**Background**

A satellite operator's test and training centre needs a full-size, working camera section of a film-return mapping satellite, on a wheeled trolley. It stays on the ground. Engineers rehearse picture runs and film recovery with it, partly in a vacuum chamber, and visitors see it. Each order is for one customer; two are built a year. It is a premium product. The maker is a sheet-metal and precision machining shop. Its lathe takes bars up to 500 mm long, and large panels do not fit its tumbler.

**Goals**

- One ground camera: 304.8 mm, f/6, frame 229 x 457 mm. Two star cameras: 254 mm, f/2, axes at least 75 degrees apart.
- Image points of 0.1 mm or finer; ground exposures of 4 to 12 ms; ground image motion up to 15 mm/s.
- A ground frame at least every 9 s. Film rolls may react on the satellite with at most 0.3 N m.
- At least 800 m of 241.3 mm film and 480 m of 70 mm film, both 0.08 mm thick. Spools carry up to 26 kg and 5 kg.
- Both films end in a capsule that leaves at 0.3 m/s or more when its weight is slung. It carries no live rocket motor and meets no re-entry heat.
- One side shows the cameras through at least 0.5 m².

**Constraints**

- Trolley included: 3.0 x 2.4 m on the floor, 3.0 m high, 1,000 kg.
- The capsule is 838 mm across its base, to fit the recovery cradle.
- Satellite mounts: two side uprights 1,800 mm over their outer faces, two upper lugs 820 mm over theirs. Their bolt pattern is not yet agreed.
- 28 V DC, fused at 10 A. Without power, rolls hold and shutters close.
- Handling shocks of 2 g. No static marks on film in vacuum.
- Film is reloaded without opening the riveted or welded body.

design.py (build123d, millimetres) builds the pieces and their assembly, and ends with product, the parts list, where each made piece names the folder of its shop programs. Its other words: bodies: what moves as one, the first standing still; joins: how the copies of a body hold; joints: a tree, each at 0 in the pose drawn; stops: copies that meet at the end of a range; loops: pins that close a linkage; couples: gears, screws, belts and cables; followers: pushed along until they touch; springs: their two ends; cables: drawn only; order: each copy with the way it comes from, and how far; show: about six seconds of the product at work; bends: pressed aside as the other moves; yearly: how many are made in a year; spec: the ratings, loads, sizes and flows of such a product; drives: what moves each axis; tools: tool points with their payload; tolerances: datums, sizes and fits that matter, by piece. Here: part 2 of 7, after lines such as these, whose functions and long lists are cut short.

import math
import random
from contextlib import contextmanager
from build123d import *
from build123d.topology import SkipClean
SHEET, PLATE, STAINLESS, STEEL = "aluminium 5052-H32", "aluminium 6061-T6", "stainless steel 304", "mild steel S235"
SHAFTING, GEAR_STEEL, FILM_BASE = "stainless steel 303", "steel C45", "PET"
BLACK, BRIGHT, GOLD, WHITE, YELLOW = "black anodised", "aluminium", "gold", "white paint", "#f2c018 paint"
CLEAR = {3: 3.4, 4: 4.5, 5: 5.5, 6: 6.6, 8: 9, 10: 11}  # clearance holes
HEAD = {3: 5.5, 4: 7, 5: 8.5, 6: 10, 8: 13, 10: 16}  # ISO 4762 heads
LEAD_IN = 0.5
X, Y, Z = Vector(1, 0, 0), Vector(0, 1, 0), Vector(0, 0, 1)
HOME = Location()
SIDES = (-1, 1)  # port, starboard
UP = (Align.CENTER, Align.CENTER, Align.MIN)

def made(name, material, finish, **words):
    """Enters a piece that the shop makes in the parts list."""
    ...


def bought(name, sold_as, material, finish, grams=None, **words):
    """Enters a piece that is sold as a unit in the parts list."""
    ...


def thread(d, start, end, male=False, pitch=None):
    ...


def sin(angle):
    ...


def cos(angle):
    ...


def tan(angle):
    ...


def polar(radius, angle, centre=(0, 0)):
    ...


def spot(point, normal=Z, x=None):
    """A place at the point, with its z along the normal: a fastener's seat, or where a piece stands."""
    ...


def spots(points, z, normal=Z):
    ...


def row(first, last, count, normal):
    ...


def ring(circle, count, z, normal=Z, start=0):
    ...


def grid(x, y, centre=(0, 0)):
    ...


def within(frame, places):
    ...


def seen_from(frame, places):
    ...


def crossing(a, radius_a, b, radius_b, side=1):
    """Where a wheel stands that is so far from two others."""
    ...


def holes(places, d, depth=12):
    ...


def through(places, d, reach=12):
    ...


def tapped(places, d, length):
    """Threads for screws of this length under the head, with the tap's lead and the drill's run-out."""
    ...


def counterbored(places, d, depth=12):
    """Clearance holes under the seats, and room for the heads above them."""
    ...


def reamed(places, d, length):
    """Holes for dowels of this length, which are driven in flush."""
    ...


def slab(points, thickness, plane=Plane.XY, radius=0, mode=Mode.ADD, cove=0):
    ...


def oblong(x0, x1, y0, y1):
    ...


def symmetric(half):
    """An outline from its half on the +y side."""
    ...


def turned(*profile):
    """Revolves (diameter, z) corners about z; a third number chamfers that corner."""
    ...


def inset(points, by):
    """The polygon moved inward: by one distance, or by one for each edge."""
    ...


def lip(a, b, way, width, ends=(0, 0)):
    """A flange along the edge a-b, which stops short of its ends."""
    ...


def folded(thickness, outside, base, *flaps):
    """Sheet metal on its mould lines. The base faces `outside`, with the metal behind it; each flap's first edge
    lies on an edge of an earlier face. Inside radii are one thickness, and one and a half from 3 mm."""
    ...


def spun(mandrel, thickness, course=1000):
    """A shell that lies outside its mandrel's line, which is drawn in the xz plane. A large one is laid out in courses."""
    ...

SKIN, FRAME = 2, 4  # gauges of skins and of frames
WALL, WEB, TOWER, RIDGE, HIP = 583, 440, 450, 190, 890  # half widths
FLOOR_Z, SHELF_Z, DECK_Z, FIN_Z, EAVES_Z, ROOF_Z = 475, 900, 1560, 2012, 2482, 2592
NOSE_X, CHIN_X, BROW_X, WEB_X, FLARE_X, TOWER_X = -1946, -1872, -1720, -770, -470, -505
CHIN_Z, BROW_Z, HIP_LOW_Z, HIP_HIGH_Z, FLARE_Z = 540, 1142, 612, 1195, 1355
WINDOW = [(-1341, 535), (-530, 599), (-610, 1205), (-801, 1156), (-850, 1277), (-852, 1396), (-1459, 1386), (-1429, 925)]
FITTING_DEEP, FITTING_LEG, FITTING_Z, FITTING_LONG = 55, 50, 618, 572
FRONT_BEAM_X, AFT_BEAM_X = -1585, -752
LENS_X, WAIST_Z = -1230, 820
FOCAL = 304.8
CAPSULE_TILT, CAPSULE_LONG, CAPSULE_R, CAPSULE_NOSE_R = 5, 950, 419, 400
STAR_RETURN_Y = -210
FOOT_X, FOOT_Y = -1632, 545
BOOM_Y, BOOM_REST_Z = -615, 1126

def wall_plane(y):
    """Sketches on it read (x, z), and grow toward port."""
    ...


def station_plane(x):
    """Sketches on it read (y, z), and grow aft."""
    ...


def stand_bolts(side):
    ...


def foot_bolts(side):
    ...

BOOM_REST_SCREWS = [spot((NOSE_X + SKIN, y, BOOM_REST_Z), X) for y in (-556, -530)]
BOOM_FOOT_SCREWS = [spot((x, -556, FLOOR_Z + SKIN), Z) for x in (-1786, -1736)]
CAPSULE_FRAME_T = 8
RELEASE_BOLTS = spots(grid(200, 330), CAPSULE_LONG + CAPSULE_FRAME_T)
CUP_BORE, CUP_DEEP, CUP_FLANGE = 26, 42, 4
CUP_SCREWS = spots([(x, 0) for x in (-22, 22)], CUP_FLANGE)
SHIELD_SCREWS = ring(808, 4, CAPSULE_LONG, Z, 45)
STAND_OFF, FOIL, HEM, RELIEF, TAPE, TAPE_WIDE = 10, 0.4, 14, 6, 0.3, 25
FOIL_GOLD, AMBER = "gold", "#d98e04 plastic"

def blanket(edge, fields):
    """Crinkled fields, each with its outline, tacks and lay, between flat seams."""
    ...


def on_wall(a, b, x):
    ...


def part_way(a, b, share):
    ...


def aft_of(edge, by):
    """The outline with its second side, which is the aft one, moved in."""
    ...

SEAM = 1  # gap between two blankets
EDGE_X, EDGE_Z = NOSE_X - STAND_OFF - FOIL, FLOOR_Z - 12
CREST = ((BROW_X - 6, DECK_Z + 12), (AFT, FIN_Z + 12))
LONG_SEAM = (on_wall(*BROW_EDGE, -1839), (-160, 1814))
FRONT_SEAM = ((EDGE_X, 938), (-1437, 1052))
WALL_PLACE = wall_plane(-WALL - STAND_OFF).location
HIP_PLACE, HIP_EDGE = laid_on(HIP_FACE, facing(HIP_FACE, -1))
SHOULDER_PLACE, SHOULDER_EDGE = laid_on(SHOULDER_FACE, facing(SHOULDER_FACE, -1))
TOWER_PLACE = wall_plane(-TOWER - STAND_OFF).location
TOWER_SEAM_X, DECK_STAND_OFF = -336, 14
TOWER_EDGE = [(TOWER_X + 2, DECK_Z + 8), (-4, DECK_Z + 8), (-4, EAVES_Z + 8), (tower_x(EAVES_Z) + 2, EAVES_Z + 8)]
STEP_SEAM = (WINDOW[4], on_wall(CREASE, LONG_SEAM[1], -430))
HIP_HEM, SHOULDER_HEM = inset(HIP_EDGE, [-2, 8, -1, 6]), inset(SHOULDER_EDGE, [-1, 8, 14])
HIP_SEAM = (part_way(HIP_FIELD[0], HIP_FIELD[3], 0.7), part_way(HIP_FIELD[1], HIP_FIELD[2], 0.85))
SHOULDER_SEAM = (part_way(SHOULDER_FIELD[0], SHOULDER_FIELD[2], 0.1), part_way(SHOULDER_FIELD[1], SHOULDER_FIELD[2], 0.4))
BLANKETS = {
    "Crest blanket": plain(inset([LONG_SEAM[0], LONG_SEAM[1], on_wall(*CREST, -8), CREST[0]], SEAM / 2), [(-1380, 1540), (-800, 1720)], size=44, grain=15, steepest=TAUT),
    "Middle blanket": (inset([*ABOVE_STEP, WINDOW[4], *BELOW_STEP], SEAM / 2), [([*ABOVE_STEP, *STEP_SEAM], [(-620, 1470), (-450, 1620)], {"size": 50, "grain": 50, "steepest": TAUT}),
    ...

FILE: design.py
@made("Cheek blanket", FILM_BASE, FOIL_GOLD)
def make_cheek_blanket():
    return blanket(*BLANKETS["Cheek blanket"])


@made("Hip blanket", FILM_BASE, FOIL_GOLD)
def make_hip_blanket():
    return blanket(*BLANKETS["Hip blanket"])


@made("Shoulder blanket", FILM_BASE, FOIL_GOLD)
def make_shoulder_blanket():
    return blanket(*BLANKETS["Shoulder blanket"])


@made("Tower blanket", FILM_BASE, FOIL_GOLD)
def make_tower_blanket():
    return blanket(*BLANKETS["Tower blanket"])


@made("Roof blanket", FILM_BASE, FOIL_GOLD)
def make_roof_blanket():
    return blanket(*BLANKETS["Roof blanket"])


@made("Ridge blanket", FILM_BASE, FOIL_GOLD)
def make_ridge_blanket():
    return blanket(*BLANKETS["Ridge blanket"])


@made("Nose blanket", FILM_BASE, FOIL_GOLD)
def make_nose_blanket():
    return blanket(*BLANKETS["Nose blanket"])


@made("Brow blanket", FILM_BASE, FOIL_GOLD)
def make_brow_blanket():
    return blanket(*BLANKETS["Brow blanket"])


@made("Deck blanket", FILM_BASE, FOIL_GOLD)
def make_deck_blanket():
    return blanket(*BLANKETS["Deck blanket"])


def tape(length, width):
    with BuildPart() as strip:
        Box(length, width, TAPE, align=(Align.MIN, Align.CENTER, Align.MIN))
    return strip.part


def taped(place, a, b):
    """The place and length of a tape from a to b on a blanket's face."""
    return place * Location((*a, FOIL), math.degrees(math.atan2(b[1] - a[1], b[0] - a[0]))), round(math.dist(a, b))


def along_aft_edge(hem, first, last):
    return [part_way(*aft_of(hem, (TAPE_WIDE + 1) / 2)[1:3], share) for share in (first, last)]


TAPES = {
    "Long tape": taped(WALL_PLACE, on_wall(*LONG_SEAM, -1826), on_wall(*LONG_SEAM, -176)),
    "Crest tape": taped(WALL_PLACE, *[(x, z - 15) for x, z in (on_wall(*CREST, BROW_X + 10), on_wall(*CREST, -50))]),
    "Cheek tape": taped(WALL_PLACE, on_wall(*FRONT_SEAM, EDGE_X + 5), on_wall(*FRONT_SEAM, -1454)),
    "Tower tape": taped(TOWER_PLACE, (TOWER_SEAM_X, DECK_Z + 10), (TOWER_SEAM_X, EAVES_Z + 6)),
    "Step tape": taped(WALL_PLACE, on_wall(*STEP_SEAM, -826), on_wall(*STEP_SEAM, -460)),
    "Hip tape": taped(HIP_PLACE, part_way(*HIP_SEAM, 0.25), part_way(*HIP_SEAM, 0.9)),
    "Shoulder tape": taped(SHOULDER_PLACE, part_way(*SHOULDER_SEAM, 0.05), part_way(*SHOULDER_SEAM, 0.9)),
    "Hip edge tape": taped(HIP_PLACE, *along_aft_edge(HIP_HEM, 0.02, 0.98)),
    "Shoulder edge tape": taped(SHOULDER_PLACE, *along_aft_edge(SHOULDER_HEM, 0.02, 0.95)),
}
TOWER_EDGE_TAPE = Pos(X=TOWER_EDGE[1][0] - (TAPE_WIDE + 1) / 2 - TOWER_SEAM_X) * TAPES["Tower tape"][0]
for _name in (*TAPES, "Nose tape"):
    bought(_name, f"polyimide adhesive tape {TAPE_WIDE} mm, cut to length ({_name.lower()})", "polyimide", AMBER, flexible=True)


def make_long_tape():
    return tape(TAPES["Long tape"][1], TAPE_WIDE)


def make_crest_tape():
    return tape(TAPES["Crest tape"][1], TAPE_WIDE)


def make_cheek_tape():
    return tape(TAPES["Cheek tape"][1], TAPE_WIDE)


def make_tower_tape():
    return tape(TAPES["Tower tape"][1], TAPE_WIDE)


def make_step_tape():
    return tape(TAPES["Step tape"][1], TAPE_WIDE)


def make_hip_tape():
    return tape(TAPES["Hip tape"][1], TAPE_WIDE)


def make_shoulder_tape():
    return tape(TAPES["Shoulder tape"][1], TAPE_WIDE)


def make_hip_edge_tape():
    return tape(TAPES["Hip edge tape"][1], TAPE_WIDE)


def make_shoulder_edge_tape():
    return tape(TAPES["Shoulder edge tape"][1], TAPE_WIDE)


@bought("Window tape", "polyimide adhesive tape 12 mm, laid round the window", "polyimide", AMBER, flexible=True)
def make_window_tape():
    with BuildPart() as binding:
        slab(inset(WINDOW, -SEAM / 2 - 12), TAPE)
        slab(inset(WINDOW, -SEAM / 2), TAPE, mode=Mode.SUBTRACT)
    return binding.part


def make_nose_tape():
    return tape(BOOM_REST_Z - CHIN_Z - 12, TAPE_WIDE)


@bought("Sill tape", "polyimide adhesive tape 40 mm, cut to length", "polyimide", AMBER, flexible=True)
def make_sill_tape():
    return tape(2 * WALL - 70, TAPE_WIDE + 15)


# ================================================================ BEACON BOOM
BOOM_D, BOOM_WALL, BOOM_BEND = 32, 2, 80
BOOM_X, BOOM_FOOT_Z = -2005, 435
BOOM_PATH = [(-1740, BOOM_FOOT_Z), (-1845, BOOM_FOOT_Z), (BOOM_X, 680), (BOOM_X, 1325), (-1950, 1480)]
BOOM_TIP = spot((BOOM_PATH[4][0], BOOM_Y, BOOM_PATH[4][1]), (BOOM_PATH[4][0] - BOOM_X, 0, BOOM_PATH[4][1] - BOOM_PATH[3][1]))
BOOM_CLAMP_T = 16
BOOM_CLAMP_SCREWS = [spot((BOOM_X - 12, BOOM_Y + dy, BOOM_REST_Z), -X) for dy in (-24, 24)]
BOOM_SET_SCREWS = [spot((x, BOOM_Y, BOOM_FOOT_Z - BOOM_D / 2 - 10), -Z) for x in (-1782, -1758)]
TAG_T, TAG_HOLE, TWINE, LOOP_R = 0.5, 6.5, 1, 20
BOOM_LEG = Vector(BOOM_X - BOOM_PATH[1][0], 0, BOOM_PATH[2][1] - BOOM_FOOT_Z).normalized()
LOOP_AT = Vector(BOOM_PATH[1][0], BOOM_Y + (BOOM_D + TWINE) / 2 - LOOP_R, BOOM_FOOT_Z) + BOOM_LEG * 110
TAG_OUT = BOOM_D + (TWINE + TAG_T) / 2 - LOOP_R
TAG_AT = LOOP_AT + BOOM_LEG.cross(Y) * (math.sqrt(LOOP_R**2 - TAG_OUT ** 2) + 2.3) - Y * (TAG_OUT - TAG_T / 2)


@made("Boom", "aluminium 6061-T4", "polished aluminium")
def make_boom():
    with BuildPart() as boom:
        with BuildLine() as path:
            FilletPolyline(*[(x, 0, z) for x, z in BOOM_PATH], radius=BOOM_BEND)
        with BuildSketch(station_plane(BOOM_PATH[0][0])):
            with Locations((0, BOOM_FOOT_Z)):
                Circle(BOOM_D / 2)
                Circle(BOOM_D / 2 - BOOM_WALL, mode=Mode.SUBTRACT)
        sweep(path=path.wire())
    return boom.part


@bought("Boom cap", "push-on tube cap 32 mm", "rubber", "black rubber", 18)
def make_boom_cap():
    with BuildPart() as cap:
        turned((BOOM_D - 0.8, -22), (BOOM_D + 6, -22), (BOOM_D + 6, 24, 5), (0, 24), (0, 0), (BOOM_D - 0.8, 0))
    return cap.part


@bought("Boom plug", "push-in tube plug for 32 x 2", "rubber", "black rubber", 8)
def make_boom_plug():
    grip = BOOM_D - 2 * BOOM_WALL + 0.6
    with BuildPart() as plug:
        turned((0, -12), (grip, -12, 1), (grip, 0), (BOOM_D - 0.5, 0), (BOOM_D - 0.5, 4, 1), (0, 4))
    return plug.part


@made("Boom foot", PLATE, "#c9bf98 paint")
def make_boom_foot():
    with BuildPart() as foot:
        slab([(BOOM_Y - 28, BOOM_FOOT_Z - 28), (-585, BOOM_FOOT_Z - 28), (-540, 445), (-540, FLOOR_Z), (-588, FLOOR_Z), (-588, 460), (BOOM_Y - 28, 460)], 76, station_plane(-1799), cove=9.5)
        through([spot((-1760, BOOM_Y, BOOM_FOOT_Z), X)], BOOM_D + 0.1, 50)
        tapped(BOOM_FOOT_SCREWS, 6, 14)
        through(BOOM_SET_SCREWS, 6, 14)
    return foot.part


@made("Boom rest", PLATE, BRIGHT)
def make_boom_rest():
    with BuildPart() as rest:
        slab([(BOOM_X + 1, BOOM_Y - 33), (BOOM_X + 24, BOOM_Y - 33), (BOOM_X + 36, -590), (NOSE_X, -570), (NOSE_X, -518), (NOSE_X - 22, -518), (BOOM_X + 1, BOOM_Y + 33)], BOOM_CLAMP_T, Plane.XY.offset(BOOM_REST_Z - BOOM_CLAMP_T / 2), cove=6)
        through([spot((BOOM_X, BOOM_Y, BOOM_REST_Z))], BOOM_D)
        tapped(BOOM_REST_SCREWS, 5, 12)
        tapped(BOOM_CLAMP_SCREWS, 5, 25)
    return rest.part


@made("Boom clamp", PLATE, BRIGHT)
def make_boom_clamp():
    with BuildPart() as clamp:
        half = [(-23, 10), (-12, 18), (-12, 33), (-1, 33)]
        slab([(BOOM_X + x, BOOM_Y + y) for x, y in symmetric(half)], BOOM_CLAMP_T, Plane.XY.offset(BOOM_REST_Z - BOOM_CLAMP_T / 2), cove=3.2)
        through([spot((BOOM_X, BOOM_Y, BOOM_REST_Z))], BOOM_D)
        holes(BOOM_CLAMP_SCREWS, CLEAR[5])
    return clamp.part


@made("Tag", "card", "white card")
def make_tag():
    with BuildPart() as tag:
        slab([(y, x) for x, y in symmetric([(14, 24), (-4, 40), (-126, 40)])], TAG_T)
        through([HOME], TAG_HOLE)
    return tag.part


@bought("Tag string", "cotton twine 1 mm", "cotton", "white fabric", flexible=True)
def make_tag_string():
    with BuildPart() as string:
        Torus(LOOP_R, TWINE / 2)
    return string.part


# ================================================================ TROLLEY
TUBE, TUBE_WALL, TUBE_R = 140, 8, 12
CASTOR_HIGH, CASTOR_WHEEL, CASTOR_TRAIL, PAD_T = 235, 200, 55, 12
TROLLEY_FRONT, TROLLEY_AFT, TROLLEY_HALF = -1992, 494, 976
TUBE_Z = CASTOR_HIGH + PAD_T + TUBE / 2
TROLLEY_Z = TUBE_Z + TUBE / 2
TROLLEY_LONG, TROLLEY_MID = TROLLEY_AFT - TROLLEY_FRONT, (TROLLEY_AFT + TROLLEY_FRONT) / 2
CROSS_TUBE, CROSS_HALF = 80, TROLLEY_HALF - TUBE
UPRIGHT_T, UPRIGHT_WIDE, UPRIGHT_TOP, UPRIGHT_Y = 15, 90, 1220, 895
GUSSET_T, FOOT_T, CASTOR_PLATE_T = 10, 8, 6
CASTOR_BOLTS = spots(grid(105 / 2, 80 / 2), -CASTOR_PLATE_T, -Z)  # the 140 x 110 plate of EN 12532 castors
CASTOR_PLACES = [Location((x, y, CASTOR_HIGH), 90) for x, y in grid(TROLLEY_LONG / 2 - 80, TROLLEY_HALF - 100, (TROLLEY_MID, 0))]
STAND_FOOT_BOLTS = [spot((FOOT_X + dx, y, TROLLEY_Z + FOOT_T)) for dx in (-20, 20) for y in (-690, -640)]


def box_tube(size, length, wall=TUBE_WALL):
    """Square hollow section along x, with a vent for welding."""
    with BuildSketch(Plane.YZ) as section:
        RectangleRounded(size, size, TUBE_R)
        RectangleRounded(size - 2 * wall, size - 2 * wall, TUBE_R - wall, mode=Mode.SUBTRACT)
    extrude(section.sketch, amount=length / 2, both=True)
    holes([spot((0, 0, -size / 2), -Z)], 9, 10)


def mitred_beam(length):
    with BuildPart() as beam:
        box_tube(TUBE, length)
        slab([(-length / 2, -TUBE / 2), (length / 2, -TUBE / 2), (length / 2 - TUBE, TUBE / 2), (TUBE - length / 2, TUBE / 2)], 2 * TUBE, Plane.XY.offset(-TUBE), mode=Mode.INTERSECT)
    return beam.part


@made("Trolley side", STEEL, WHITE)
def make_trolley_side():
    return mitred_beam(TROLLEY_LONG)


@made("Trolley end", STEEL, WHITE)
def make_trolley_end():
    return mitred_beam(2 * TROLLEY_HALF)


@made("Trolley cross tube", STEEL, WHITE)
def make_trolley_cross_tube():
    with BuildPart() as tube:
        box_tube(CROSS_TUBE, 2 * CROSS_HALF)
    return tube.part


@made("Foot pad", STEEL, WHITE)
def make_foot_pad():
    with BuildPart() as pad:
        slab(oblong(FOOT_X - 30, FOOT_X + 30, -715, -600), PAD_T, Plane.XY.offset(TROLLEY_Z - PAD_T))
        through(STAND_FOOT_BOLTS, 8, 40)
    return pad.part


@made("Corner gusset", STEEL, WHITE)
def make_corner_gusset():
    with BuildPart() as gusset:
        slab([(0, 16), (16, 0), (130, 0), (130, 10), (10, 130), (0, 130)], GUSSET_T)
    return gusset.part


@made("Castor pad", STEEL, WHITE)
def make_castor_pad():
    with BuildPart() as pad:
        slab(oblong(-85, 85, -65, 65), PAD_T, radius=6)
        through(CASTOR_BOLTS, 10, 20)
    return pad.part


@made("Upright", STEEL, YELLOW)
def make_upright():  # drawn to port
    with BuildPart() as upright:
        slab(oblong(-UPRIGHT_Y - UPRIGHT_WIDE / 2, -UPRIGHT_Y + UPRIGHT_WIDE / 2, TROLLEY_Z, UPRIGHT_TOP), UPRIGHT_T, station_plane(FITTING_DEEP))
        holes(stand_bolts(-1), CLEAR[10], UPRIGHT_T)
    return upright.part


@made("Upright gusset", STEEL, YELLOW)
def make_upright_gusset():
    heel = FITTING_DEEP + UPRIGHT_T
    with BuildPart() as gusset:
        slab([(heel + 10, TROLLEY_Z), (212, TROLLEY_Z), (212, 712), (heel + 20, 838), (heel + 20, 1052), (heel, 1072), (heel, TROLLEY_Z + 10)], GUSSET_T, wall_plane(-UPRIGHT_Y - 5))
    return gusset.part


@made("Stand foot", STEEL, YELLOW)
def make_stand_foot():  # drawn to port
    edge = lambda y, z: ((FOOT_X - 44, y, z), (FOOT_X + 44, y, z))
    low, high = edge(-588, TROLLEY_Z + FOOT_T), edge(-588, FLOOR_Z)
    with BuildPart() as foot:
        add(folded(FOOT_T, -Y, [*low, *high[::-1]], lip(*low, -Y, 127), lip(*high, Y, 66)))
        through(STAND_FOOT_BOLTS, CLEAR[8], 30)
        through(foot_bolts(-1), CLEAR[8], 30)
    return foot.part


CASTOR = "ground-handling swivel castor with total-lock brake, for 300 kg, wheel 200 x 50, plate 140 x 110"


@bought("Castor plate", CASTOR, "zinc steel", "zinc steel", 900)
def make_castor_plate():
    with BuildPart() as plate:
        slab(oblong(-70, 70, -55, 55), CASTOR_PLATE_T, Plane.XY.offset(-CASTOR_PLATE_T), 10)
        turned((0, -CASTOR_PLATE_T), (80, -CASTOR_PLATE_T), (80, -11), (20, -11), (20, -22), (0, -22))
        through(CASTOR_BOLTS, CLEAR[10])
    return plate.part


@bought("Castor fork", CASTOR, "zinc steel", "zinc steel", 1500)
def make_castor_fork():
    axle = (-CASTOR_TRAIL, CASTOR_WHEEL / 2 - CASTOR_HIGH)
    with BuildPart() as fork:
        turned((20.1, -11.1), (80, -11.1), (86, -16), (86, -26), (0, -26), (0, -22.1), (20.1, -22.1))
        for y in (-29.6, 33.6):
            slab([(26, -24), (-60, -24), (axle[0] - 24, -70), (axle[0] - 20, axle[1] - 18), (axle[0] + 18, axle[1] - 18), (26, -56)], 4, wall_plane(y))
        slab(oblong(-150, -30, -20, 20), 4, Plane.XY.offset(-26), 6)  # the brake's pedal
        with Locations(spot((axle[0], 0, axle[1]), Y)):
            Cylinder(6, 80)
    return fork.part


@bought("Castor wheel", CASTOR, "polyurethane on cast iron", "#6b2a1e rubber", 2600)
def make_castor_wheel():
    with BuildPart() as wheel:
        turned((12.1, -29.5), (50, -29.5), (56, -8), (150, -8), (160, -25), (CASTOR_WHEEL, -25, 5), (CASTOR_WHEEL, 25, 5), (160, 25), (150, 8), (56, 8), (50, 29.5), (12.1, 29.5))
    return wheel.part


# ================================================================ CAPSULE (z runs aft from its tip, x points down)
SHIELD_T, BASE_T, BUCKET_T = 5, 8, 1.5
TAILSTOCK_FLAT, COURSE = 2, 15  # degrees of the nose that the spinning lathe clamps
BASE_Z = CAPSULE_LONG - BASE_T
FLANK_R = ((CAPSULE_LONG - CAPSULE_NOSE_R) ** 2 / (CAPSULE_R - CAPSULE_NOSE_R) + CAPSULE_R + CAPSULE_NOSE_R) / 2  # leaves the ball nose smoothly, and ends square
FLANK_TURN = math.degrees(math.asin((CAPSULE_LONG - CAPSULE_NOSE_R) / (FLANK_R - CAPSULE_NOSE_R)))
SEAM_STATIONS, SEAM_WIDE, SEAM_T = (150, 275, 415, 548, 690, 835), 9, 1


def shield_radius(z, under=0):
    if z < CAPSULE_NOSE_R * (1 - sin(FLANK_TURN)):
        return math.sqrt((CAPSULE_NOSE_R - under) ** 2 - (z - CAPSULE_NOSE_R) ** 2)
    return CAPSULE_R - FLANK_R + math.sqrt((FLANK_R - under) ** 2 - (CAPSULE_LONG - z) ** 2)


def nose_line(under, end):
    """A ball nose that runs into the capsule's flank, so far under its skin."""
    with BuildLine() as line:
        ball = CenterArc((0, CAPSULE_NOSE_R), CAPSULE_NOSE_R - under, TAILSTOCK_FLAT - 90, 90 - TAILSTOCK_FLAT - FLANK_TURN)
        Line((0, (ball @ 0).Y), ball @ 0)
        TangentArc(ball @ 1, (shield_radius(end, under), end), tangent=ball % 1)
    return line.wire()


def shield_line():
    return nose_line(SHIELD_T, CAPSULE_LONG - 1)


@made("Heat shield", SHEET, "#a9adb8 paint")
def make_heat_shield():  # aluminium, painted as its insulating cover
    with BuildPart() as shield:
        add(spun(shield_line(), SHIELD_T, COURSE), clean=False)
    return shield.part


def seam_strip(z):
    along = SEAM_WIDE / 2 * shield_radius(z) / max(shield_radius(z), CAPSULE_NOSE_R)
    low, middle, high = [Vector(shield_radius(z + dz), z + dz) for dz in (-along, 0, along)]
    out = (high - low).cross(Z).normalized() * SEAM_T
    with BuildPart() as strip:
        with BuildSketch(Plane.XZ):
            with BuildLine():
                ThreePointArc(low, middle, high) if z < CAPSULE_NOSE_R - 40 else Line(low, high)
                Polyline(high, high + out, low + out, low)
            make_face()
        revolve(axis=Axis.Z)
    return strip.part


for _k, _z in enumerate(SEAM_STATIONS):
    bought(f"Shield seam {'ABCDEF'[_k]}", f"silicone strip {SEAM_WIDE} x {SEAM_T}, spliced to {2 * shield_radius(_z):.0f} across", "silicone", "#3a2c2a rubber")


def make_shield_seam(k):
    return seam_strip(SEAM_STATIONS[k])


BUCKET_GAP, BUCKET_RIM = 34, 412
TAKE_UP_Z, ENTRY_X, ENTRY_SPREAD = 500, 225, 80  # the spools' axis, and the films' way in beneath them
CHEEK_T = 10
CONE_R, CONE_TOP_R, CONE_HIGH, NOZZLE_HOLE = 185, 85, 150, 104
CUTTER_T = 28
BUCKET_SCREWS = ring(804, 8, BASE_Z - BUCKET_T, -Z, 22.5)
BASE_R = round(shield_radius(BASE_Z) - SHIELD_T - 0.1, 1)
CONE_SCREWS = ring(2 * CONE_R - 20, 6, CAPSULE_LONG + BUCKET_T, Z, 30)
RETRO_SCREWS = ring(130, 4, CAPSULE_LONG + CONE_HIGH + BUCKET_T, Z, 45)
CUTTER_SCREWS = spots([(ENTRY_X, y) for y in (-268, -149, 147)], CAPSULE_LONG + CUTTER_T)
CAPSULE_PLUG = (60, 240)
FILM_SLOTS = ((0, 250), (STAR_RETURN_Y, 80))


def film_slots(z, depth):
    for y, wide in FILM_SLOTS:
        slab(oblong(ENTRY_X - 5, ENTRY_X + 5, y - wide / 2, y + wide / 2), depth, Plane.XY.offset(z), 3, Mode.SUBTRACT)


@made("Capsule base", PLATE, GOLD)
def make_capsule_base():
    with BuildPart() as base:
        with Locations((0, 0, BASE_Z)):
            Cylinder(BASE_R, BASE_T, align=UP)
        film_slots(BASE_Z, BASE_T)
        through(BUCKET_SCREWS + CONE_SCREWS, 4)
        through(CUTTER_SCREWS, 5, 50)
        through(RELEASE_BOLTS, 8, 20)
        holes(SHIELD_SCREWS, CLEAR[5])
        counterbored(CHEEK_SCREWS, 5)
        through([spot((*CAPSULE_PLUG, BASE_Z))], 22.4)
    return base.part


@made("Shield ring", PLATE, BRIGHT)
def make_shield_ring():  # bonded into the shield, so that this comes off by four screws
    with BuildPart() as hoop:
        with BuildSketch(Plane.XY.offset(BASE_Z - BUCKET_T)):
            Circle(BASE_R)
            Circle(BASE_R - 20, mode=Mode.SUBTRACT)
        extrude(amount=-BASE_T)
        through(SHIELD_SCREWS, 5, 20)
        through(BUCKET_SCREWS, HEAD[4] + 0.8)
    return hoop.part


def bucket_line():
    with BuildLine() as line:
        add(nose_line(BUCKET_GAP, BASE_Z))
        Line((shield_radius(BASE_Z, BUCKET_GAP), BASE_Z), (BUCKET_RIM, BASE_Z))
        fillet(line.vertices().sort_by(Axis.X)[-2], 8)
    return line.wire()


@made("Bucket", SHEET, GOLD)
def make_bucket():
    with BuildPart() as bucket:
        add(spun(bucket_line(), BUCKET_T, COURSE), clean=False)
        with BuildSketch(Plane.XY.offset(BASE_Z)):
            with Locations(*[(seat.position.X, seat.position.Y) for seat in BUCKET_SCREWS]):
                Circle(CLEAR[4] / 2)
            with Locations(*[(seat.position.X, seat.position.Y) for seat in SHIELD_SCREWS]):
                Circle(CLEAR[5] / 2)
        with SkipClean():
            extrude(amount=4, both=True, clean=False, mode=Mode.SUBTRACT)
    return bucket.part


CONE_LINE = [(0, 0), (CONE_TOP_R, 0), (CONE_R - 28, CONE_HIGH), (CONE_R, CONE_HIGH)]
CONE_PLACE = spot((0, 0, CAPSULE_LONG + CONE_HIGH), -Z)


def cone_line():
    with BuildLine() as line:
        FilletPolyline(*CONE_LINE, radius=8)
    return line.wire()


@made("Thrust cone", SHEET, BRIGHT)
def make_thrust_cone():
    with BuildPart() as cone:
        add(spun(cone_line(), BUCKET_T))
        through(seen_from(CONE_PLACE, CONE_SCREWS + RETRO_SCREWS), CLEAR[4], 4)
        through([HOME], NOZZLE_HOLE)
    return cone.part


@made("Dummy motor", PLATE, "dark grey paint")
def make_dummy_motor():  # an inert stand-in for the deorbit motor: it has the shape and no charge
    with BuildPart() as motor:
        turned((0, 125), (70, 125), (148, 90), (148, 0), (NOZZLE_HOLE - 0.4, 0), (NOZZLE_HOLE - 0.4, -4, 1), (60, -4), (60, -20), (60, -110, 1), (50, -110), (30, -30), (0, -30))
        tapped(seen_from(CONE_PLACE, RETRO_SCREWS), 4, 10)
    return motor.part


@bought("Parachute pack", "packed recovery parachute in its ring bag", "fabric", "#d8d2c0 fabric", 7000)
def make_parachute_pack():
    with BuildPart() as pack:
        slab(symmetric([(-300, 125), (-125, 300), (-10, 300), (-10, 200), (-90, 200), (-200, 90)]), 150, radius=20)
    return pack.part


@bought("Film cutter", "cartridge-fired film cutter and sealer for 9.5 inch and 70 mm film, 28 V", "aluminium", BRIGHT, 1400)
def make_film_cutter():
    with BuildPart() as cutter:
        slab(oblong(ENTRY_X - 30, ENTRY_X + 30, -278, 158), CUTTER_T, Plane.XY.offset(CAPSULE_LONG), 8)
        film_slots(CAPSULE_LONG, CUTTER_T)
        holes(CUTTER_SCREWS, CLEAR[5], CUTTER_T)
    return cutter.part


RELEASE_LONG = 40


@bought("Separation bolt", "separation bolt M8 x 16 with its cartridge, 28 V, 20 kN", "stainless steel 304", "steel", 85, threads=[thread(8, (0, 0, 0), (0, 0, -16), True)])
def make_separation_bolt():  # parts under its head when fired
    with BuildPart() as bolt:
        turned((0, -16), (8, -16, 1), (8, 0), (18, 0), (18, RELEASE_LONG, 1), (0, RELEASE_LONG))
        with BuildSketch():
            RegularPolygon(19 / 2, 6, major_radius=False)
        extrude(amount=12)
    return bolt.part


PUSH_OFF_SPRING = {"wire": 2.5, "outer": CUP_BORE - 1, "active_coils": 8, "free_length": 85, "fitted_length": CAPSULE_FRAME_T + CUP_DEEP}


@made("Push-off spring", STAINLESS, "steel", folder="push_off_spring")
def make_push_off_spring():
    return coil(PUSH_OFF_SPRING["outer"], PUSH_OFF_SPRING["wire"], PUSH_OFF_SPRING["fitted_length"])


@made("Spring cup", PLATE, BRIGHT)
def make_spring_cup():
    with BuildPart() as cup:
        turned((0, CUP_DEEP), (CUP_BORE, CUP_DEEP), (CUP_BORE, 0, LEAD_IN), (56, 0), (56, CUP_FLANGE), (32, CUP_FLANGE), (32, CUP_DEEP + 3, LEAD_IN), (0, CUP_DEEP + 3))
        holes(CUP_SCREWS, CLEAR[4])
    return cup.part


# ================================================================ DRIVE PARTS THAT ALL UNITS SHARE
SHAFT, FLAT, SHAFT_PLAY = 8, 3, 0.02  # every gear, cam and hub sits on an 8 mm shaft, set-screwed to a flat 3 from its axis
MOTOR_D, MOTOR_PILOT, MOTOR_CIRCLE, MOTOR_SHAFT = 36, 22, 28, 20  # the flange of 36 mm planetary gear motors
MODULE, PRESSURE_ANGLE, BACKLASH = 1, 20, 0.1
HUB_D, HUB_LONG, FACE, GEAR_GAP = 18, 6, 6, 1.5
PINION, SLOW_PINION, GEAR, FEED_GEAR, SPOOL_GEAR, WHEEL = 30, 45, 80, 81, 120, 200
CAM_D, THROW = 24, 1.5
BEARING_D, BEARING_IN, BEARING_LIP = 16, 3.9, 1.1  # F688: 8 x 16 x 5, with a flange
TIGHT, SPOOL_TIGHT = 0.01, 0.025  # an outer ring is pressed into a seat so much under its size, more where it is large and turns: N7
BEARING_SEAT = BEARING_D - TIGHT
ROLLER_D, METERING_D, LAGGING, NECK_D = 20, 32, 2, 10
SPINDLE_D, SPINDLE_FLAT, SPINDLE_BORE, LEAF_T = 14, 5, 17, 1.5
BLADE_T, BLADE_HUB_LONG = 0.5, 20
TERRAIN_FILM, STAR_FILM, FILM_T = 241.3, 70, 0.08
MOTOR_SEATS = ring(MOTOR_CIRCLE, 4, 0, Z, 45)
MOTORS = {  # as sold, gearbox length, motor length, grams
    "Servo": ("vacuum-rated geared DC servo motor, 36 flange, 24 V, 110 rpm, 1.5 N m, multi-turn absolute encoder", 39.5, 72, 420),
    "Winder": ("vacuum-rated geared DC servo motor, 36 flange, 24 V, 60 rpm, 3 N m, encoder", 39.5, 72, 420),
    "Compensation motor": ("vacuum-rated geared DC servo motor, 36 flange, 24 V, 300 rpm, 0.6 N m", 33, 57, 370),
    "Shutter motor": ("vacuum-rated geared DC servo motor, 36 flange, 24 V, 1100 rpm, 0.2 N m", 26.5, 57, 340),
    "Rotary actuator": ("vacuum-rated limited-angle torque motor 36 mm, long, 24 V, 0.2 N m, 90 degrees, with position sensor and return spring 0.05 N m", 24, 40, 300),
    "Torquer": ("limited-angle torque motor 36 mm, 24 V, 0.1 N m, 90 degrees, with position sensor and return spring", 12, 20, 150),
}
for _name, (_sold, _, _, _grams) in MOTORS.items():
    bought(_name, _sold, "steel", "grey zinc steel", _grams, threads=[thread(3, s.position, s.position - Z * 7) for s in MOTOR_SEATS])
    bought(_name + " shaft", _sold, GEAR_STEEL, "steel", 11)


def make_motor(kind):
    _, gearbox, can, _ = MOTORS[kind]
    with BuildPart() as motor:
        turned((0, -gearbox - can), (MOTOR_D - 1, -gearbox - can, 1), (MOTOR_D - 1, -gearbox), (MOTOR_D, -gearbox), (MOTOR_D, 0, 0.4), (MOTOR_PILOT, 0), (MOTOR_PILOT, 2.5, 0.3), (SHAFT + 0.1, 2.5), (SHAFT + 0.1, -7), (0, -7))
        holes(MOTOR_SEATS, 3, 7)
    return motor.part


def flat(low, high, at=FLAT):
    with Locations((at, 0, low)):
        Box(SPINDLE_D, 2 * SPINDLE_D, high - low, align=(Align.MIN, Align.CENTER, Align.MIN), mode=Mode.SUBTRACT)


def make_motor_shaft():
    with BuildPart() as shaft:
        turned((0, -7), (SHAFT - SHAFT_PLAY, -7), (SHAFT - SHAFT_PLAY, MOTOR_SHAFT, 0.4), (0, MOTOR_SHAFT))
        flat(5, MOTOR_SHAFT)
    return shaft.part


def motor_holes(places, reach=12):
    through(places, MOTOR_PILOT + 0.5, reach)
    through([place * seat for place in places for seat in MOTOR_SEATS], CLEAR[3], reach)


SMALL_BEARING = "flanged ball bearing F688ZZ 8 x 16 x 5, stainless, vacuum grease"


@bought("Bearing outer", SMALL_BEARING, "stainless steel 420", "steel", 3)
def make_bearing_outer():
    with BuildPart() as race:
        turned((10.5, -BEARING_IN), (BEARING_D, -BEARING_IN, 0.2), (BEARING_D, 0), (18, 0), (18, BEARING_LIP), (10.5, BEARING_LIP), (10.5, -0.38), (13.1, -0.38), (13.1, -2.42), (10.5, -2.42))
    return race.part


@bought("Bearing inner", SMALL_BEARING, "stainless steel 420", "steel", 1.2)
def make_bearing_inner():  # with the room of its balls and cage
    with BuildPart() as race:
        turned((SHAFT, -BEARING_IN, 0.3), (10.4, -BEARING_IN), (10.4, -2.4), (13, -2.4), (13, -0.4), (10.4, -0.4), (10.4, BEARING_LIP), (SHAFT, BEARING_LIP))
    return race.part


BEARINGS = {"Trunnion bearing": ("6804", 20, 32, 7, 18), "Root bearing": ("6812", 60, 78, 10, 105), "Cap bearing": ("6810", 50, 65, 7, 52)}
SEATS = {name: sizes[2] - (SPOOL_TIGHT if sizes[2] > 50 else TIGHT) for name, sizes in BEARINGS.items()}
for _name, (_code, _bore, _outside, _wide, _grams) in BEARINGS.items():
    for _ring, _share in (("outer", 0.7), ("inner", 0.3)):
        bought(f"{_name} {_ring}", f"ball bearing {_code} {_bore} x {_outside} x {_wide}, stainless, vacuum grease", "stainless steel 420", "steel", round(_grams * _share))


def make_ring(kind, inner):
    _, bore, outside, wide, _ = BEARINGS[kind]
    split = bore + (outside - bore) / 3
    low, high = (bore, split) if inner else (split + 0.1, outside)
    with BuildPart() as race:
        turned((low, 0, 0.3), (high, 0, 0.3), (high, wide, 0.3), (low, wide, 0.3))
    return race.part


def set_screw_seat(z, length=5):
    return spot((FLAT + length, 0, z), X)


def d_section():
    with BuildSketch() as section:
        Circle(SHAFT / 2)
        with Locations((FLAT + SHAFT_PLAY, 0)):
            Rectangle(SHAFT, SHAFT, align=(Align.MIN, Align.CENTER), mode=Mode.SUBTRACT)
    return section.sketch


def hub_bore(length, z, flatted=False):
    """Round, or, where a spool's torque is too much for the set screw, with a flat that bears on the shaft's."""
    if flatted:
        extrude(d_section(), amount=length, mode=Mode.SUBTRACT)
    else:
        through([HOME], SHAFT, length)
    through([spot((FLAT + 8, 0, z), X)], 3, 8)


def toothed(teeth):
    """An involute wheel's outline, with a tooth on +x."""
    pitch = MODULE * teeth / 2
    base, root, tip = pitch * cos(PRESSURE_ANGLE), pitch - 1.25 * MODULE, pitch + MODULE
    involute = lambda radius: math.degrees(math.tan(a := math.acos(min(base / radius, 1))) - a)
    half = lambda radius: 90 / teeth - math.degrees(BACKLASH / 2 / pitch) + involute(pitch) - involute(radius)
    edges = []
    for k in range(teeth):
        rise, fall = [[polar(r, 360 * k / teeth + way * half(r)) for r in (root, pitch, tip)] for way in SIDES]
        onward = polar(root, 360 * (k + 1) / teeth - half(root))
        edges += [Edge.make_three_point_arc(*rise), Edge.make_line(rise[2], fall[2]), Edge.make_three_point_arc(*fall[::-1]), Edge.make_line(fall[0], onward)]
    return Face(Wire(edges))


def gear(teeth):
    with BuildPart() as wheel:
        extrude(Pos(Z=HUB_LONG) * toothed(teeth), amount=FACE, dir=Z)
        turned((0, 0), (HUB_D, 0, 0.3), (HUB_D, HUB_LONG), (0, HUB_LONG))
        hub_bore(HUB_LONG + FACE, HUB_LONG / 2, teeth == SPOOL_GEAR)
        if teeth >= GEAR:
            through(ring(0.6 * teeth, 6 if teeth < WHEEL else 10, 0, Z, 90), 16 if teeth == GEAR else 25, 20)
    return wheel.part


def meshed(centre, teeth, angle, other, other_teeth, near=0):
    """The angle at which the other wheel stands in mesh with this one."""
    line = math.degrees(math.atan2(other[1] - centre[1], other[0] - centre[0]))
    step = 360 / other_teeth
    found = line + 180 + step / 2 - (angle - line) * teeth / other_teeth
    return found + step * round((near - found) / step)


def centres(*teeth):
    return MODULE * sum(teeth) / 2


@made("Pinion", SHAFTING, "steel")
def make_pinion():
    return gear(PINION)


@made("Slow pinion", SHAFTING, "steel")
def make_slow_pinion():
    return gear(SLOW_PINION)


@made("Gear", "aluminium 7075-T6", "dark grey anodised aluminium")
def make_gear():
    return gear(GEAR)


@made("Spool gear", "aluminium 7075-T6", "dark grey anodised aluminium")
def make_spool_gear():
    return gear(SPOOL_GEAR)


@made("Wheel", "aluminium 7075-T6", "dark grey anodised aluminium")
def make_wheel():
    return gear(WHEEL)


SLIP_D, SLIP_SEAT, SLIP_NUT = 36, 20, 8
SLIP_FACE = HUB_LONG + FACE


@made("Feed gear", "aluminium 7075-T6", "dark grey anodised aluminium")
def make_feed_gear():  # one tooth more than the outlet's gear: the film overruns it, and the slip hub's drag keeps 18 N in the gate
    with BuildPart() as wheel:
        extrude(Pos(Z=HUB_LONG) * toothed(FEED_GEAR), amount=FACE, dir=Z)
        through([HOME], SLIP_SEAT, 20)
    return wheel.part


@bought("Slip hub", "friction slip hub, bore 8, for a plate wheel of bore 20, set to 0.3 N m", SHAFTING, "steel", 70,
        threads=[thread(3, (SLIP_D / 2, 0, HUB_LONG / 2), (3.7, 0, HUB_LONG / 2)), thread(SLIP_SEAT, (0, 0, SLIP_FACE), (0, 0, SLIP_FACE + SLIP_NUT), True, 1)])
def make_slip_hub():
    end = SLIP_FACE + SLIP_NUT
    with BuildPart() as hub:
        turned((SHAFT, 0), (SLIP_D, 0, 0.3), (SLIP_D, HUB_LONG), (SLIP_SEAT - 0.05, HUB_LONG), (SLIP_SEAT - 0.05, SLIP_FACE), (SLIP_SEAT, SLIP_FACE), (SLIP_SEAT, end, 0.4), (SHAFT, end))
        through([spot((SLIP_D / 2, 0, HUB_LONG / 2), X)], 3, SLIP_D / 2)
    return hub.part

@bought("Slip hub nut", "the slip hub's adjusting nut M20 x 1, with its lining and disc springs", SHAFTING, "steel", 23, threads=[thread(SLIP_SEAT, (0, 0, 0), (0, 0, SLIP_NUT), False, 1)])
def make_slip_hub_nut():
    with BuildPart() as nut:
        turned(*oblong(SLIP_SEAT, SLIP_D, 0, 3))
        with BuildSketch():
            RegularPolygon(24 / 2, 6, major_radius=False)
            Circle(SLIP_SEAT / 2, mode=Mode.SUBTRACT)
        extrude(amount=SLIP_NUT)
    return nut.part


@made("Eccentric", "phosphor bronze", "bronze")
def make_eccentric():
    with BuildPart() as cam:
        Cylinder(HUB_D / 2, HUB_LONG, align=UP)
        with Locations((THROW, 0, HUB_LONG)):
            Cylinder(CAM_D / 2, FACE, align=UP)
        hub_bore(HUB_LONG + FACE, HUB_LONG / 2)
    return cam.part


def roller(span, face, d=ROLLER_D, stub=0):
    """About its middle. Span: over the outer faces of the two walls that carry its bearings."""
    shoulder, end = span / 2 - BEARING_IN, span / 2 + BEARING_LIP
    side = lambda way, more: [(d, way * face / 2, 0.4), (NECK_D, way * face / 2), (NECK_D, way * shoulder), (SHAFT, way * shoulder), (SHAFT, way * (end + more), 0.4), (0, way * (end + more))]
    with BuildPart() as body:
        turned(*side(-1, 0)[::-1], *side(1, stub))
        if stub:
            flat(end + 0.4, end + stub)
    return body.part


def lagging(face, d):
    """Drawn at its free size: the pinch roller presses the film a quarter of a millimetre into it."""
    with BuildPart() as sleeve:
        turned(*oblong(METERING_D - 2 * LAGGING, d, 1 - face / 2, face / 2 - 1))
    return sleeve.part


def post(length, d=12, screw=5, reach=20):
    """A tie between two plates, tapped at both ends."""
    with BuildPart() as tie:
        turned((0, 0), (d, 0, 0.4), (d, length, 0.4), (0, length))
        tapped([spot((0, 0, 0), -Z), spot((0, 0, length))], screw, reach - 6)
    return tie.part


def spacer(length, d, bore):
    with BuildPart() as sleeve:
        turned((bore, 0), (d, 0, 0.3), (d, length, 0.3), (bore, length))
    return sleeve.part


def leaf_seats(span, count):
    return row((SPINDLE_FLAT + LEAF_T, 0, 36), (SPINDLE_FLAT + LEAF_T, 0, span - 36), count, X)


def leaf_seat(span, count):
    """A spindle's flat, with the threads for its leaf and for its set screw."""
    flat(21, span - 21, SPINDLE_FLAT)
    through([spot((FLAT + 4, 0, 8), X)], 3, 4)
    through(leaf_seats(span, count), 3, 20)


def spindle(span, wall, count):
    """Carries a leaf. z runs from the inner face of the motor's wall; span lies between the walls."""
    shoulder = span + wall - BEARING_IN
    with BuildPart() as body:
        turned((0, 1 + SPINDLE_BORE), (SHAFT, 1 + SPINDLE_BORE), (SHAFT, 1, 0.3), (SPINDLE_D, 1, 0.4), (SPINDLE_D, span - 2, 0.4), (NECK_D, span - 2), (NECK_D, shoulder), (SHAFT, shoulder), (SHAFT, shoulder + 5, 0.4), (0, shoulder + 5))
        leaf_seat(span, count)
    return body.part


def leaf(span, reach, count, ends=12):
    """Lies on its spindle's flat and reaches along +y."""
    with BuildPart() as panel:
        slab([(-7, 22), (8, 22), (8, ends), (reach, ends), (reach, span - ends), (8, span - ends), (8, span - 22), (-7, span - 22)], LEAF_T, station_plane(SPINDLE_FLAT))
        through(leaf_seats(span, count), CLEAR[3])
    return panel.part


BLADE_SEATS = ring(21, 3, -BLADE_T, -Z, 60)


@made("Blade hub", PLATE, BLACK)
def make_blade_hub():
    with BuildPart() as hub:
        turned((0, 0), (28, 0, 0.3), (28, 5, 0.3), (16, 5), (16, BLADE_HUB_LONG, 0.3), (0, BLADE_HUB_LONG))
        hub_bore(BLADE_HUB_LONG, BLADE_HUB_LONG - 5)
        through(BLADE_SEATS, 3, 6)
    return hub.part


def blade_holes():
    through([HOME], SHAFT + 0.5)
    through(BLADE_SEATS, CLEAR[3])


ENCODER = "shaft encoder with index, 5 V, 8192 steps, ring for an 8 mm shaft and its reader"
ENCODER_R, READER_X = 10.2, 10.7
READER_SEATS = spots([(READER_X + 17, y) for y in (-14, 14)], 10)


@bought("Encoder ring", ENCODER, STEEL, "black steel", 25, threads=[thread(3, (7.5, 0, 14), (3.7, 0, 14))])
def make_encoder_ring():
    with BuildPart() as wheel:
        turned((SHAFT, 0), (2 * ENCODER_R, 0), (2 * ENCODER_R, 10), (15, 10), (15, 18), (SHAFT, 18))
        through([spot((7, 0, 14), X)], 3, 4)
    return wheel.part


@bought("Encoder reader", ENCODER, "zinc", "zinc", 32)
def make_encoder_reader():
    with BuildPart() as reader:
        slab(oblong(READER_X, READER_X + 25, -17.5, 17.5), 10, radius=2)
        holes(READER_SEATS, CLEAR[3])
    return reader.part


RAIL_HIGH, RAIL_T, RAIL_WIDE = 13, 8, 12  # miniature ball rail, size 12
RAILS = {"Shuttle rail": (220, (-100, -50, 50, 100)), "Press rail": (60, (-25, 25))}
CARRIAGE_HOLES = grid(7.5, 10)
for _name, (_long, _) in RAILS.items():
    _sold = f"profile rail and carriage miniature 12, standard, {_long} long, 2.84 kN"
    bought(_name, _sold, "stainless steel 420", "steel", round(0.65 * _long))
    bought(_name + " carriage", _sold, "stainless steel 420", "steel", 34, threads=[thread(3, (*p, RAIL_HIGH), (*p, RAIL_HIGH - 4.5)) for p in CARRIAGE_HOLES])


def rail_seats(kind):
    return spots([(x, 0) for x in RAILS[kind][1]], 3.5)


def make_rail(kind):
    with BuildPart() as rail:
        Box(RAILS[kind][0], RAIL_WIDE, RAIL_T, align=UP)
        with Locations(*[(0, side * RAIL_WIDE / 2, 5.5) for side in SIDES]):
            Box(RAILS[kind][0], 2, 2, mode=Mode.SUBTRACT)
        counterbored(rail_seats(kind), 3)
    return rail.part


def make_carriage():
    with BuildPart() as carriage:
        with Locations((0, 0, 3)):
            Box(34.7, 27, RAIL_HIGH - 3, align=UP)
        Box(40, RAIL_WIDE + 0.1, RAIL_T + 0.05, align=UP, mode=Mode.SUBTRACT)
        with Locations(*[(0, side * (RAIL_WIDE / 2 + 0.05), 5.5) for side in SIDES]):
            Box(34.7, 2, 1.9)
        holes(spots(CARRIAGE_HOLES, RAIL_HIGH), 3, 4.5)
    return carriage.part


def coil(outer, wire, fitted):
    with BuildPart() as spring:
        turned((outer - 2 * wire, 0), (outer, 0), (outer, fitted), (outer - 2 * wire, fitted))
    return spring.part


# ================================================================ OPTICS: all glasses and curves
PLANE = (0, 0)
ELEMENTS = {  # diameter, thickness on the axis, inner and outer face as (radius, clear diameter), glass; a positive radius has its centre further out
    "Terrain crown": (80, 47, (4454, 80), (-110.5, 80), "N-LASF44"),  # the terrain lens, from its waist to the ground: 304.8 mm, f/6
    "Terrain flint": (126, 33.5, (-110.5, 80), (468, 112), "F2"),
    "Terrain meniscus": (148, 10.5, (-357, 118), (-189.6, 124), "N-LASF44"),
    "Terrain front element": (160, 5, (-79.2, 140), (-89.2, 150), "N-FK5"),
    "Terrain rear crown": (108, 60, (526, 108), (-106.7, 108), "N-LASF44"),  # and from its waist to the film
    "Terrain rear flint": (144, 12.5, (-106.7, 108), (465, 134), "F2"),
    "Terrain rear meniscus": (152, 12, (-400, 136), (-202.7, 142), "N-LASF44"),
    "Terrain rear element": (184, 5, (-84, 144), (-178.5, 174), "N-FK5"),
    "Orange filter": (60, 2.5, PLANE, PLANE, "Wratten 21 filter glass"),
    "Graded filter": (280, 6, PLANE, PLANE, "anti-vignetting filter glass"),
    "Star rear element": (114, 15, (261.1, 104), (-278.5, 104), "N-LAF2"),  # a star lens, from its film outward: 254 mm, f/2
    "Star middle element": (114, 6, (-5889, 72), (399, 70), "N-SF14"),
    "Star flint": (114, 21, (-64.9, 86), (1339, 108), "N-LASF45"),
    "Star crown": (114, 24, (1339, 108), (-92.7, 110), "N-SK11"),
    "Star front element": (134, 20, (-1258, 126), (-144.1, 129), "N-LASF43"),
}
CROWNS = {"Terrain flint": ("Terrain crown", -1), "Terrain rear flint": ("Terrain rear crown", -1), "Star flint": ("Star crown", 1)}  # each is cemented to its flint, inside or outside
STACKS = {  # the seat in its cell or barrel, then each element with the length of the spacer that follows it
    "Front": (44.5, (("Terrain flint", 2), ("Terrain meniscus", 2), ("Terrain front element", 0))),
    "Rear": (52, (("Terrain rear flint", 2), ("Terrain rear meniscus", 2), ("Terrain rear element", 0))),
    "Star": (117.5, (("Star rear element", 47.5), ("Star middle element", 27.5), ("Star flint", 17.5), ("Star front element", 0))),
}
CEMENT, POTTING, BOND, SHIM = 0.05, 1, 0.02, 1  # a millimetre of silicone round each glass takes up the metal's expansion; shims are lapped to focus
for _name, _sizes in ELEMENTS.items():
    bought(_name, f"{_name.lower()} {_sizes[0]} x {_sizes[1]}, ground to order in {_sizes[4]}, coated", "glass", "clear orange" if "Orange" in _name else "clear")
for _name in (*STACKS, "Grid"):
    bought(f"{_name} potting", f"two-part silicone potting, low outgassing, poured ({_name.lower()})", "silicone", "black rubber")
for _name, (_, _glasses) in STACKS.items():
    for _letter in "ABC"[: len(_glasses) - 1]:
        made(f"{_name} spacer {_letter}", PLATE if _name == "Star" else SHEET, BLACK)


def sag(radius, d):
    """How far a face stands out from its vertex at this diameter."""
    return radius - math.copysign(math.sqrt(radius**2 - d**2 / 4), radius) if radius else 0


def rim(kind):
    _, thick, inner, outer, _ = ELEMENTS[kind]
    return thick - sag(*inner) + sag(*outer)


def make_element(kind):
    """On its seat at z = 0. Each face is ground flat outside its clear diameter."""
    d, thick, inner, outer, _ = ELEMENTS[kind]
    faces = [[(across / 2, vertex + sag(radius, across)) for across in (clear, clear / 2, 0)] for vertex, (radius, clear) in ((-sag(*inner), inner), (thick - sag(*inner), outer))]
    with BuildPart() as element:
        with BuildSketch(Plane.XZ):
            with BuildLine():
                Line((d / 2, faces[0][0][1]), (d / 2, faces[1][0][1]))
                Line(faces[0][2], faces[1][2])
                for edge, middle, vertex in faces:
                    if edge[0]:
                        ThreePointArc(edge, middle, vertex)
                    if edge[0] < d / 2:
                        Line(edge, (d / 2, edge[1]))
            make_face()
        revolve(axis=Axis.Z)
    return element.part


def stations(stack):
    """Each element, with the heights of its seat and of the rim that the next spacer bears on."""
    (seat, elements), found = STACKS[stack], []
    for element, gap in elements:
        crown, way = CROWNS.get(element, (None, 0))
        found.append((element, seat, seat + rim(element) + (CEMENT + rim(crown) if way > 0 else 0)))
        seat = found[-1][2] + gap
    return found


def stack_line(stack, gap):
    """The (diameter, z) corners of a line so far outside the elements and spacers, from the seat outward."""
    steps = [(ELEMENTS[element][0] + 2 * gap, seat, top) for element, seat, top in stations(stack)]
    corners = [(d, top - gap) for (near, _, top), (far, _, _) in zip(steps, steps[1:]) if far > near for d in (near, far)]
    return [steps[0][:2], *corners, (steps[-1][0], steps[-1][2])]


def make_potting(stack):
    with BuildPart() as silicone:
        turned(*stack_line(stack, BOND), *stack_line(stack, POTTING - BOND)[::-1])
    return silicone.part


def make_lens_spacer(stack, k):
    """A flat ring; a long one is bored to follow the beam."""
    (near, length), (far, _) = STACKS[stack][1][k : k + 2]
    crown, way = CROWNS.get(near, (None, 0))
    d, _, (_, bore), _, _ = ELEMENTS[far]
    with BuildPart() as sleeve:
        turned((ELEMENTS[crown if way > 0 else near][3][1] if length > SKIN else bore, 0), (d, 0), (d, length), (bore, length))
    return sleeve.part


def retainer(bore, d, seats):
    with BuildPart() as keeper:
        turned(*oblong(bore, d, seats[0].position.Z - SKIN, seats[0].position.Z))
        holes(seats, CLEAR[3])
    return keeper.part


LENS = Pos(LENS_X, 0, WAIST_Z)
TUB_IN, TUB_FLOOR, TUB_WALL, NOSE_GAP = 25, 8, 10, 7
TUB_OUT = TUB_IN + TUB_FLOOR
TUB = symmetric([(-120, 86), (16, 222), (190, 222), (290, 122)])
CELL_LONG, CELL_D, CELL_NOSE, CELL_CIRCLE, STOP = 128, 320, 116, 296, 46
CELL_TOP = NOSE_GAP + CELL_LONG
HEAD_Z = CELL_TOP + SHIM
RETAINER_SCREWS = {stack: ring(circle, 6, stations(stack)[-1][2] + SKIN) for stack, circle in (("Front", 176), ("Rear", 200))}
HOOD_LONG, HOOD_FLOOR, LENS_CLEAR = 45, 8, 244  # the hood's mouth passes the 40 degrees to the frame's corners
HOOD_BORE, FILTER_Z, FILTER_CLEAR, FILTER_BED, FILTER_SQUEEZE = 307, 20, 266, 1.5, 0.25
FILTER_D, FILTER_T = ELEMENTS["Graded filter"][:2]
FILTER_TOP = FILTER_Z + FILTER_BED - FILTER_SQUEEZE + FILTER_T
FILTER_SCREWS = spots([polar(147, turn + a) for turn in (0, 180) for a in (10, 65, 115, 170)], FILTER_TOP + SKIN)  # clear of the frame's corners
DECK_T, PLATEN_HIGH = 12, 70
DECK_TOP = FOCAL - PLATEN_HIGH
DECK_UNDER = DECK_TOP - DECK_T
MOUNT_SPREAD = 150
DISC_R, DISC_AT, DISC_Z, APERTURE, SECTOR = 134, ((75, -75), (75, 75)), (-1.5, 0.5), 52, 30
SHUTTER_TEETH = (PINION, SLOW_PINION)
SHUTTER_MOTOR_AT = crossing(DISC_AT[0], centres(WHEEL, PINION), DISC_AT[1], centres(WHEEL, SLOW_PINION), -1)
CAPPING_AT, CAPPING_Z, CAPPING_SWING, CAPPING_R = (-80, 85), 4, -36, 38
CAPPING_REACH, CAPPING_ARM, CAPPING_STOP = math.hypot(*CAPPING_AT), (12, 7), 32  # the arm's half widths at its two ends, and where it meets its stops
CAPPING_TAPER = math.degrees(math.atan2(CAPPING_ARM[0] - CAPPING_ARM[1], CAPPING_REACH))
CAPPING_STOPS = [spot((*CAPPING_AT, TUB_OUT), Z, CAPPING_AT) * Rot(Z=turn) * Pos(-CAPPING_STOP, side * (CAPPING_ARM[0] - CAPPING_STOP * tan(CAPPING_TAPER) + 2 / cos(CAPPING_TAPER))) for side, turn in ((-1, 0), (1, CAPPING_SWING))]
SHUTTER_READER = Location((*DISC_AT[1], TUB_OUT), 45)
LID_SCREWS = spots([(p.X, p.Y) for p in inset(TUB, TUB_WALL / 2 + 0.8)], TUB_OUT)
STAR_MOUNT_SCREWS = [spot((TUB[0][0] + TUB_WALL, y, z), X) for y, z in grid(26, 11, (0, 0))]
HEAD_SCREWS = spots([(x, y) for x in (-210, 210) for y in (-70, 0, 70)], DECK_TOP)
LID_DOWELS = spots([(103, side * (TUB[1][1] - TUB_WALL / 2)) for side in SIDES], TUB_OUT)
STAR_MOUNT_DOWELS = [spot((TUB[0][0] + TUB_WALL, side * 28, 0), X) for side in SIDES]
CELL_DOWELS = ring(CELL_CIRCLE, 2, HEAD_Z + HOOD_FLOOR, Z, 16)
HEAD_DOWELS = spots([(side * 210, side * 35) for side in SIDES], DECK_TOP)
KEY_HOLE = spot((TUB[3][0], SHUTTER_MOTOR_AT[1], GEAR_GAP + HUB_LONG / 2 - TUB_IN), X)  # lets a key in to the wheel, and is then plugged
MOUNTS = [(FRONT_BEAM_X - LENS_X, 0), *[(AFT_BEAM_X - LENS_X, side * MOUNT_SPREAD) for side in SIDES]]
OVEN_HALF, OVEN_WIDE, OVEN_LOW, OVEN_T = 256, 170, 48, 1.5
OVEN_SCREWS = spots([(x, -OVEN_WIDE - 11) for x in (-200, 0, 200)], DECK_UNDER - OVEN_T, -Z)
CAMERA_WAY = (326, -40)  # where the harness enters the transport; its grommet is potted against light


def cell_screws(way):
    return ring(138, 6, way * TUB_IN, Z * -way, 30)


def flange_screws(z, normal):
    return spots([polar(CELL_CIRCLE / 2, a) for a in (0, 32, 148, 180, 212, 328)], z, normal)


@made("Shutter housing", PLATE, BRIGHT, inside=BLACK)
def make_shutter_housing():
    with BuildPart() as tub:
        slab(TUB, TUB_IN + TUB_OUT, Plane.XY.offset(-TUB_OUT), 6)
        slab(inset(TUB, TUB_WALL), 2 * TUB_IN, Plane.XY.offset(-TUB_IN), 16, Mode.SUBTRACT)
        through([Pos(Z=-TUB_IN)], CELL_NOSE)
        holes(cell_screws(-1), CLEAR[4])
        through(spots(DISC_AT, -TUB_IN), BEARING_SEAT)
        motor_holes([Pos(*SHUTTER_MOTOR_AT, -TUB_IN)])
        tapped(LID_SCREWS, 4, 16)
        holes(STAR_MOUNT_SCREWS, CLEAR[6])
        reamed(LID_DOWELS, 4, 16)
        reamed(STAR_MOUNT_DOWELS, 4, 24)
        holes([KEY_HOLE], 8, TUB_WALL)
    return tub.part


@made("Shutter lid", PLATE, BLACK)
def make_shutter_lid():
    with BuildPart() as lid:
        slab(TUB, TUB_FLOOR, Plane.XY.offset(TUB_IN), 6)
        through([Pos(Z=TUB_IN)], CELL_NOSE)
        through(cell_screws(1) + LID_SCREWS, CLEAR[4])
        through(spots(DISC_AT, TUB_IN), BEARING_SEAT)
        motor_holes([Pos(*CAPPING_AT, TUB_IN)])
        through(within(SHUTTER_READER, READER_SEATS), 3, 20)
        reamed(LID_DOWELS + CAPPING_STOPS, 4, 16)
    return lid.part


def cell_body(stack, nose):
    shoulder, pilot, bore = TUB_OUT - NOSE_GAP, CELL_NOSE - 0.06, stack_line(stack, POTTING)
    outside = [(pilot, 0, LEAD_IN), (pilot, shoulder), (150, shoulder), (150, 36), (280, 112), (280, 116), (CELL_D, 116, LEAD_IN), (CELL_D, CELL_LONG, LEAD_IN)]
    with BuildPart() as cell:
        turned(*outside, (250, CELL_LONG, LEAD_IN), (250, bore[-1][1]), *bore[::-1], (nose[0][0], bore[0][1]), *nose)
        tapped(seen_from(Pos(Z=NOSE_GAP), cell_screws(1)), 4, 16)
        tapped(RETAINER_SCREWS[stack], 3, 8)
        through(flange_screws(CELL_LONG - 6, Z), 5, 6)
        if stack == "Rear":
            reamed(seen_from(Pos(Z=NOSE_GAP), CELL_DOWELS), 4, 16)
    return cell.part


@made("Lens cell", PLATE, BRIGHT, inside=BLACK)
def make_lens_cell():  # the lip of its nose is the lens's stop, and carries the orange filter
    return cell_body("Front", [(82, 4), (62, 4), (62, 1), (STOP, 1), (STOP, 0)])


@made("Rear lens cell", PLATE, BRIGHT, inside=BLACK)
def make_rear_lens_cell():
    return cell_body("Rear", [(110, 2), (72, 2), (72, 0)])


@made("Front retainer", SHEET, BLACK)
def make_front_retainer():
    return retainer(152, 190, RETAINER_SCREWS["Front"])


@made("Rear retainer", SHEET, BLACK)
def make_rear_retainer():
    return retainer(178, 214, RETAINER_SCREWS["Rear"])


@made("Focus shim", SHEET, BLACK)
def make_focus_shim():
    with BuildPart() as shim:
        turned(*oblong(LENS_CLEAR, CELL_D, CELL_TOP, HEAD_Z))
        through(flange_screws(HEAD_Z, Z), CLEAR[5])
        through(CELL_DOWELS, CLEAR[4])
    return shim.part


@made("Lens hood", PLATE, BRIGHT, inside=BLACK)
def make_lens_hood():
    recess = FILTER_D + 3
    with BuildPart() as hood:
        turned((LENS_CLEAR, 0), (CELL_D, 0, LEAD_IN), (CELL_D, HOOD_LONG, LEAD_IN), (HOOD_BORE, HOOD_LONG, LEAD_IN), (HOOD_BORE, FILTER_TOP), (recess, FILTER_TOP), (recess, FILTER_Z), (LENS_CLEAR, FILTER_Z))
        counterbored(flange_screws(FILTER_Z, Z), 5, FILTER_Z)
        tapped(FILTER_SCREWS, 3, 8)
    return hood.part


@made("Filter gasket", "silicone", "black rubber")
def make_filter_gasket():
    with BuildPart() as gasket:
        Cylinder(FILTER_D / 2 + 1, FILTER_BED, align=UP)
        through([HOME], FILTER_CLEAR - 4)
    return gasket.part


@made("Filter retainer", SHEET, BLACK)
def make_filter_retainer():
    return retainer(FILTER_CLEAR, HOOD_BORE - 2, FILTER_SCREWS)


@bought("Hood heater", "foil heater band 24 V 20 W with thermistor, under silvered film", "polyimide", "silver", 60, flexible=True)
def make_hood_heater():
    return spacer(HOOD_LONG - 10, CELL_D + 2, CELL_D + 0.04)
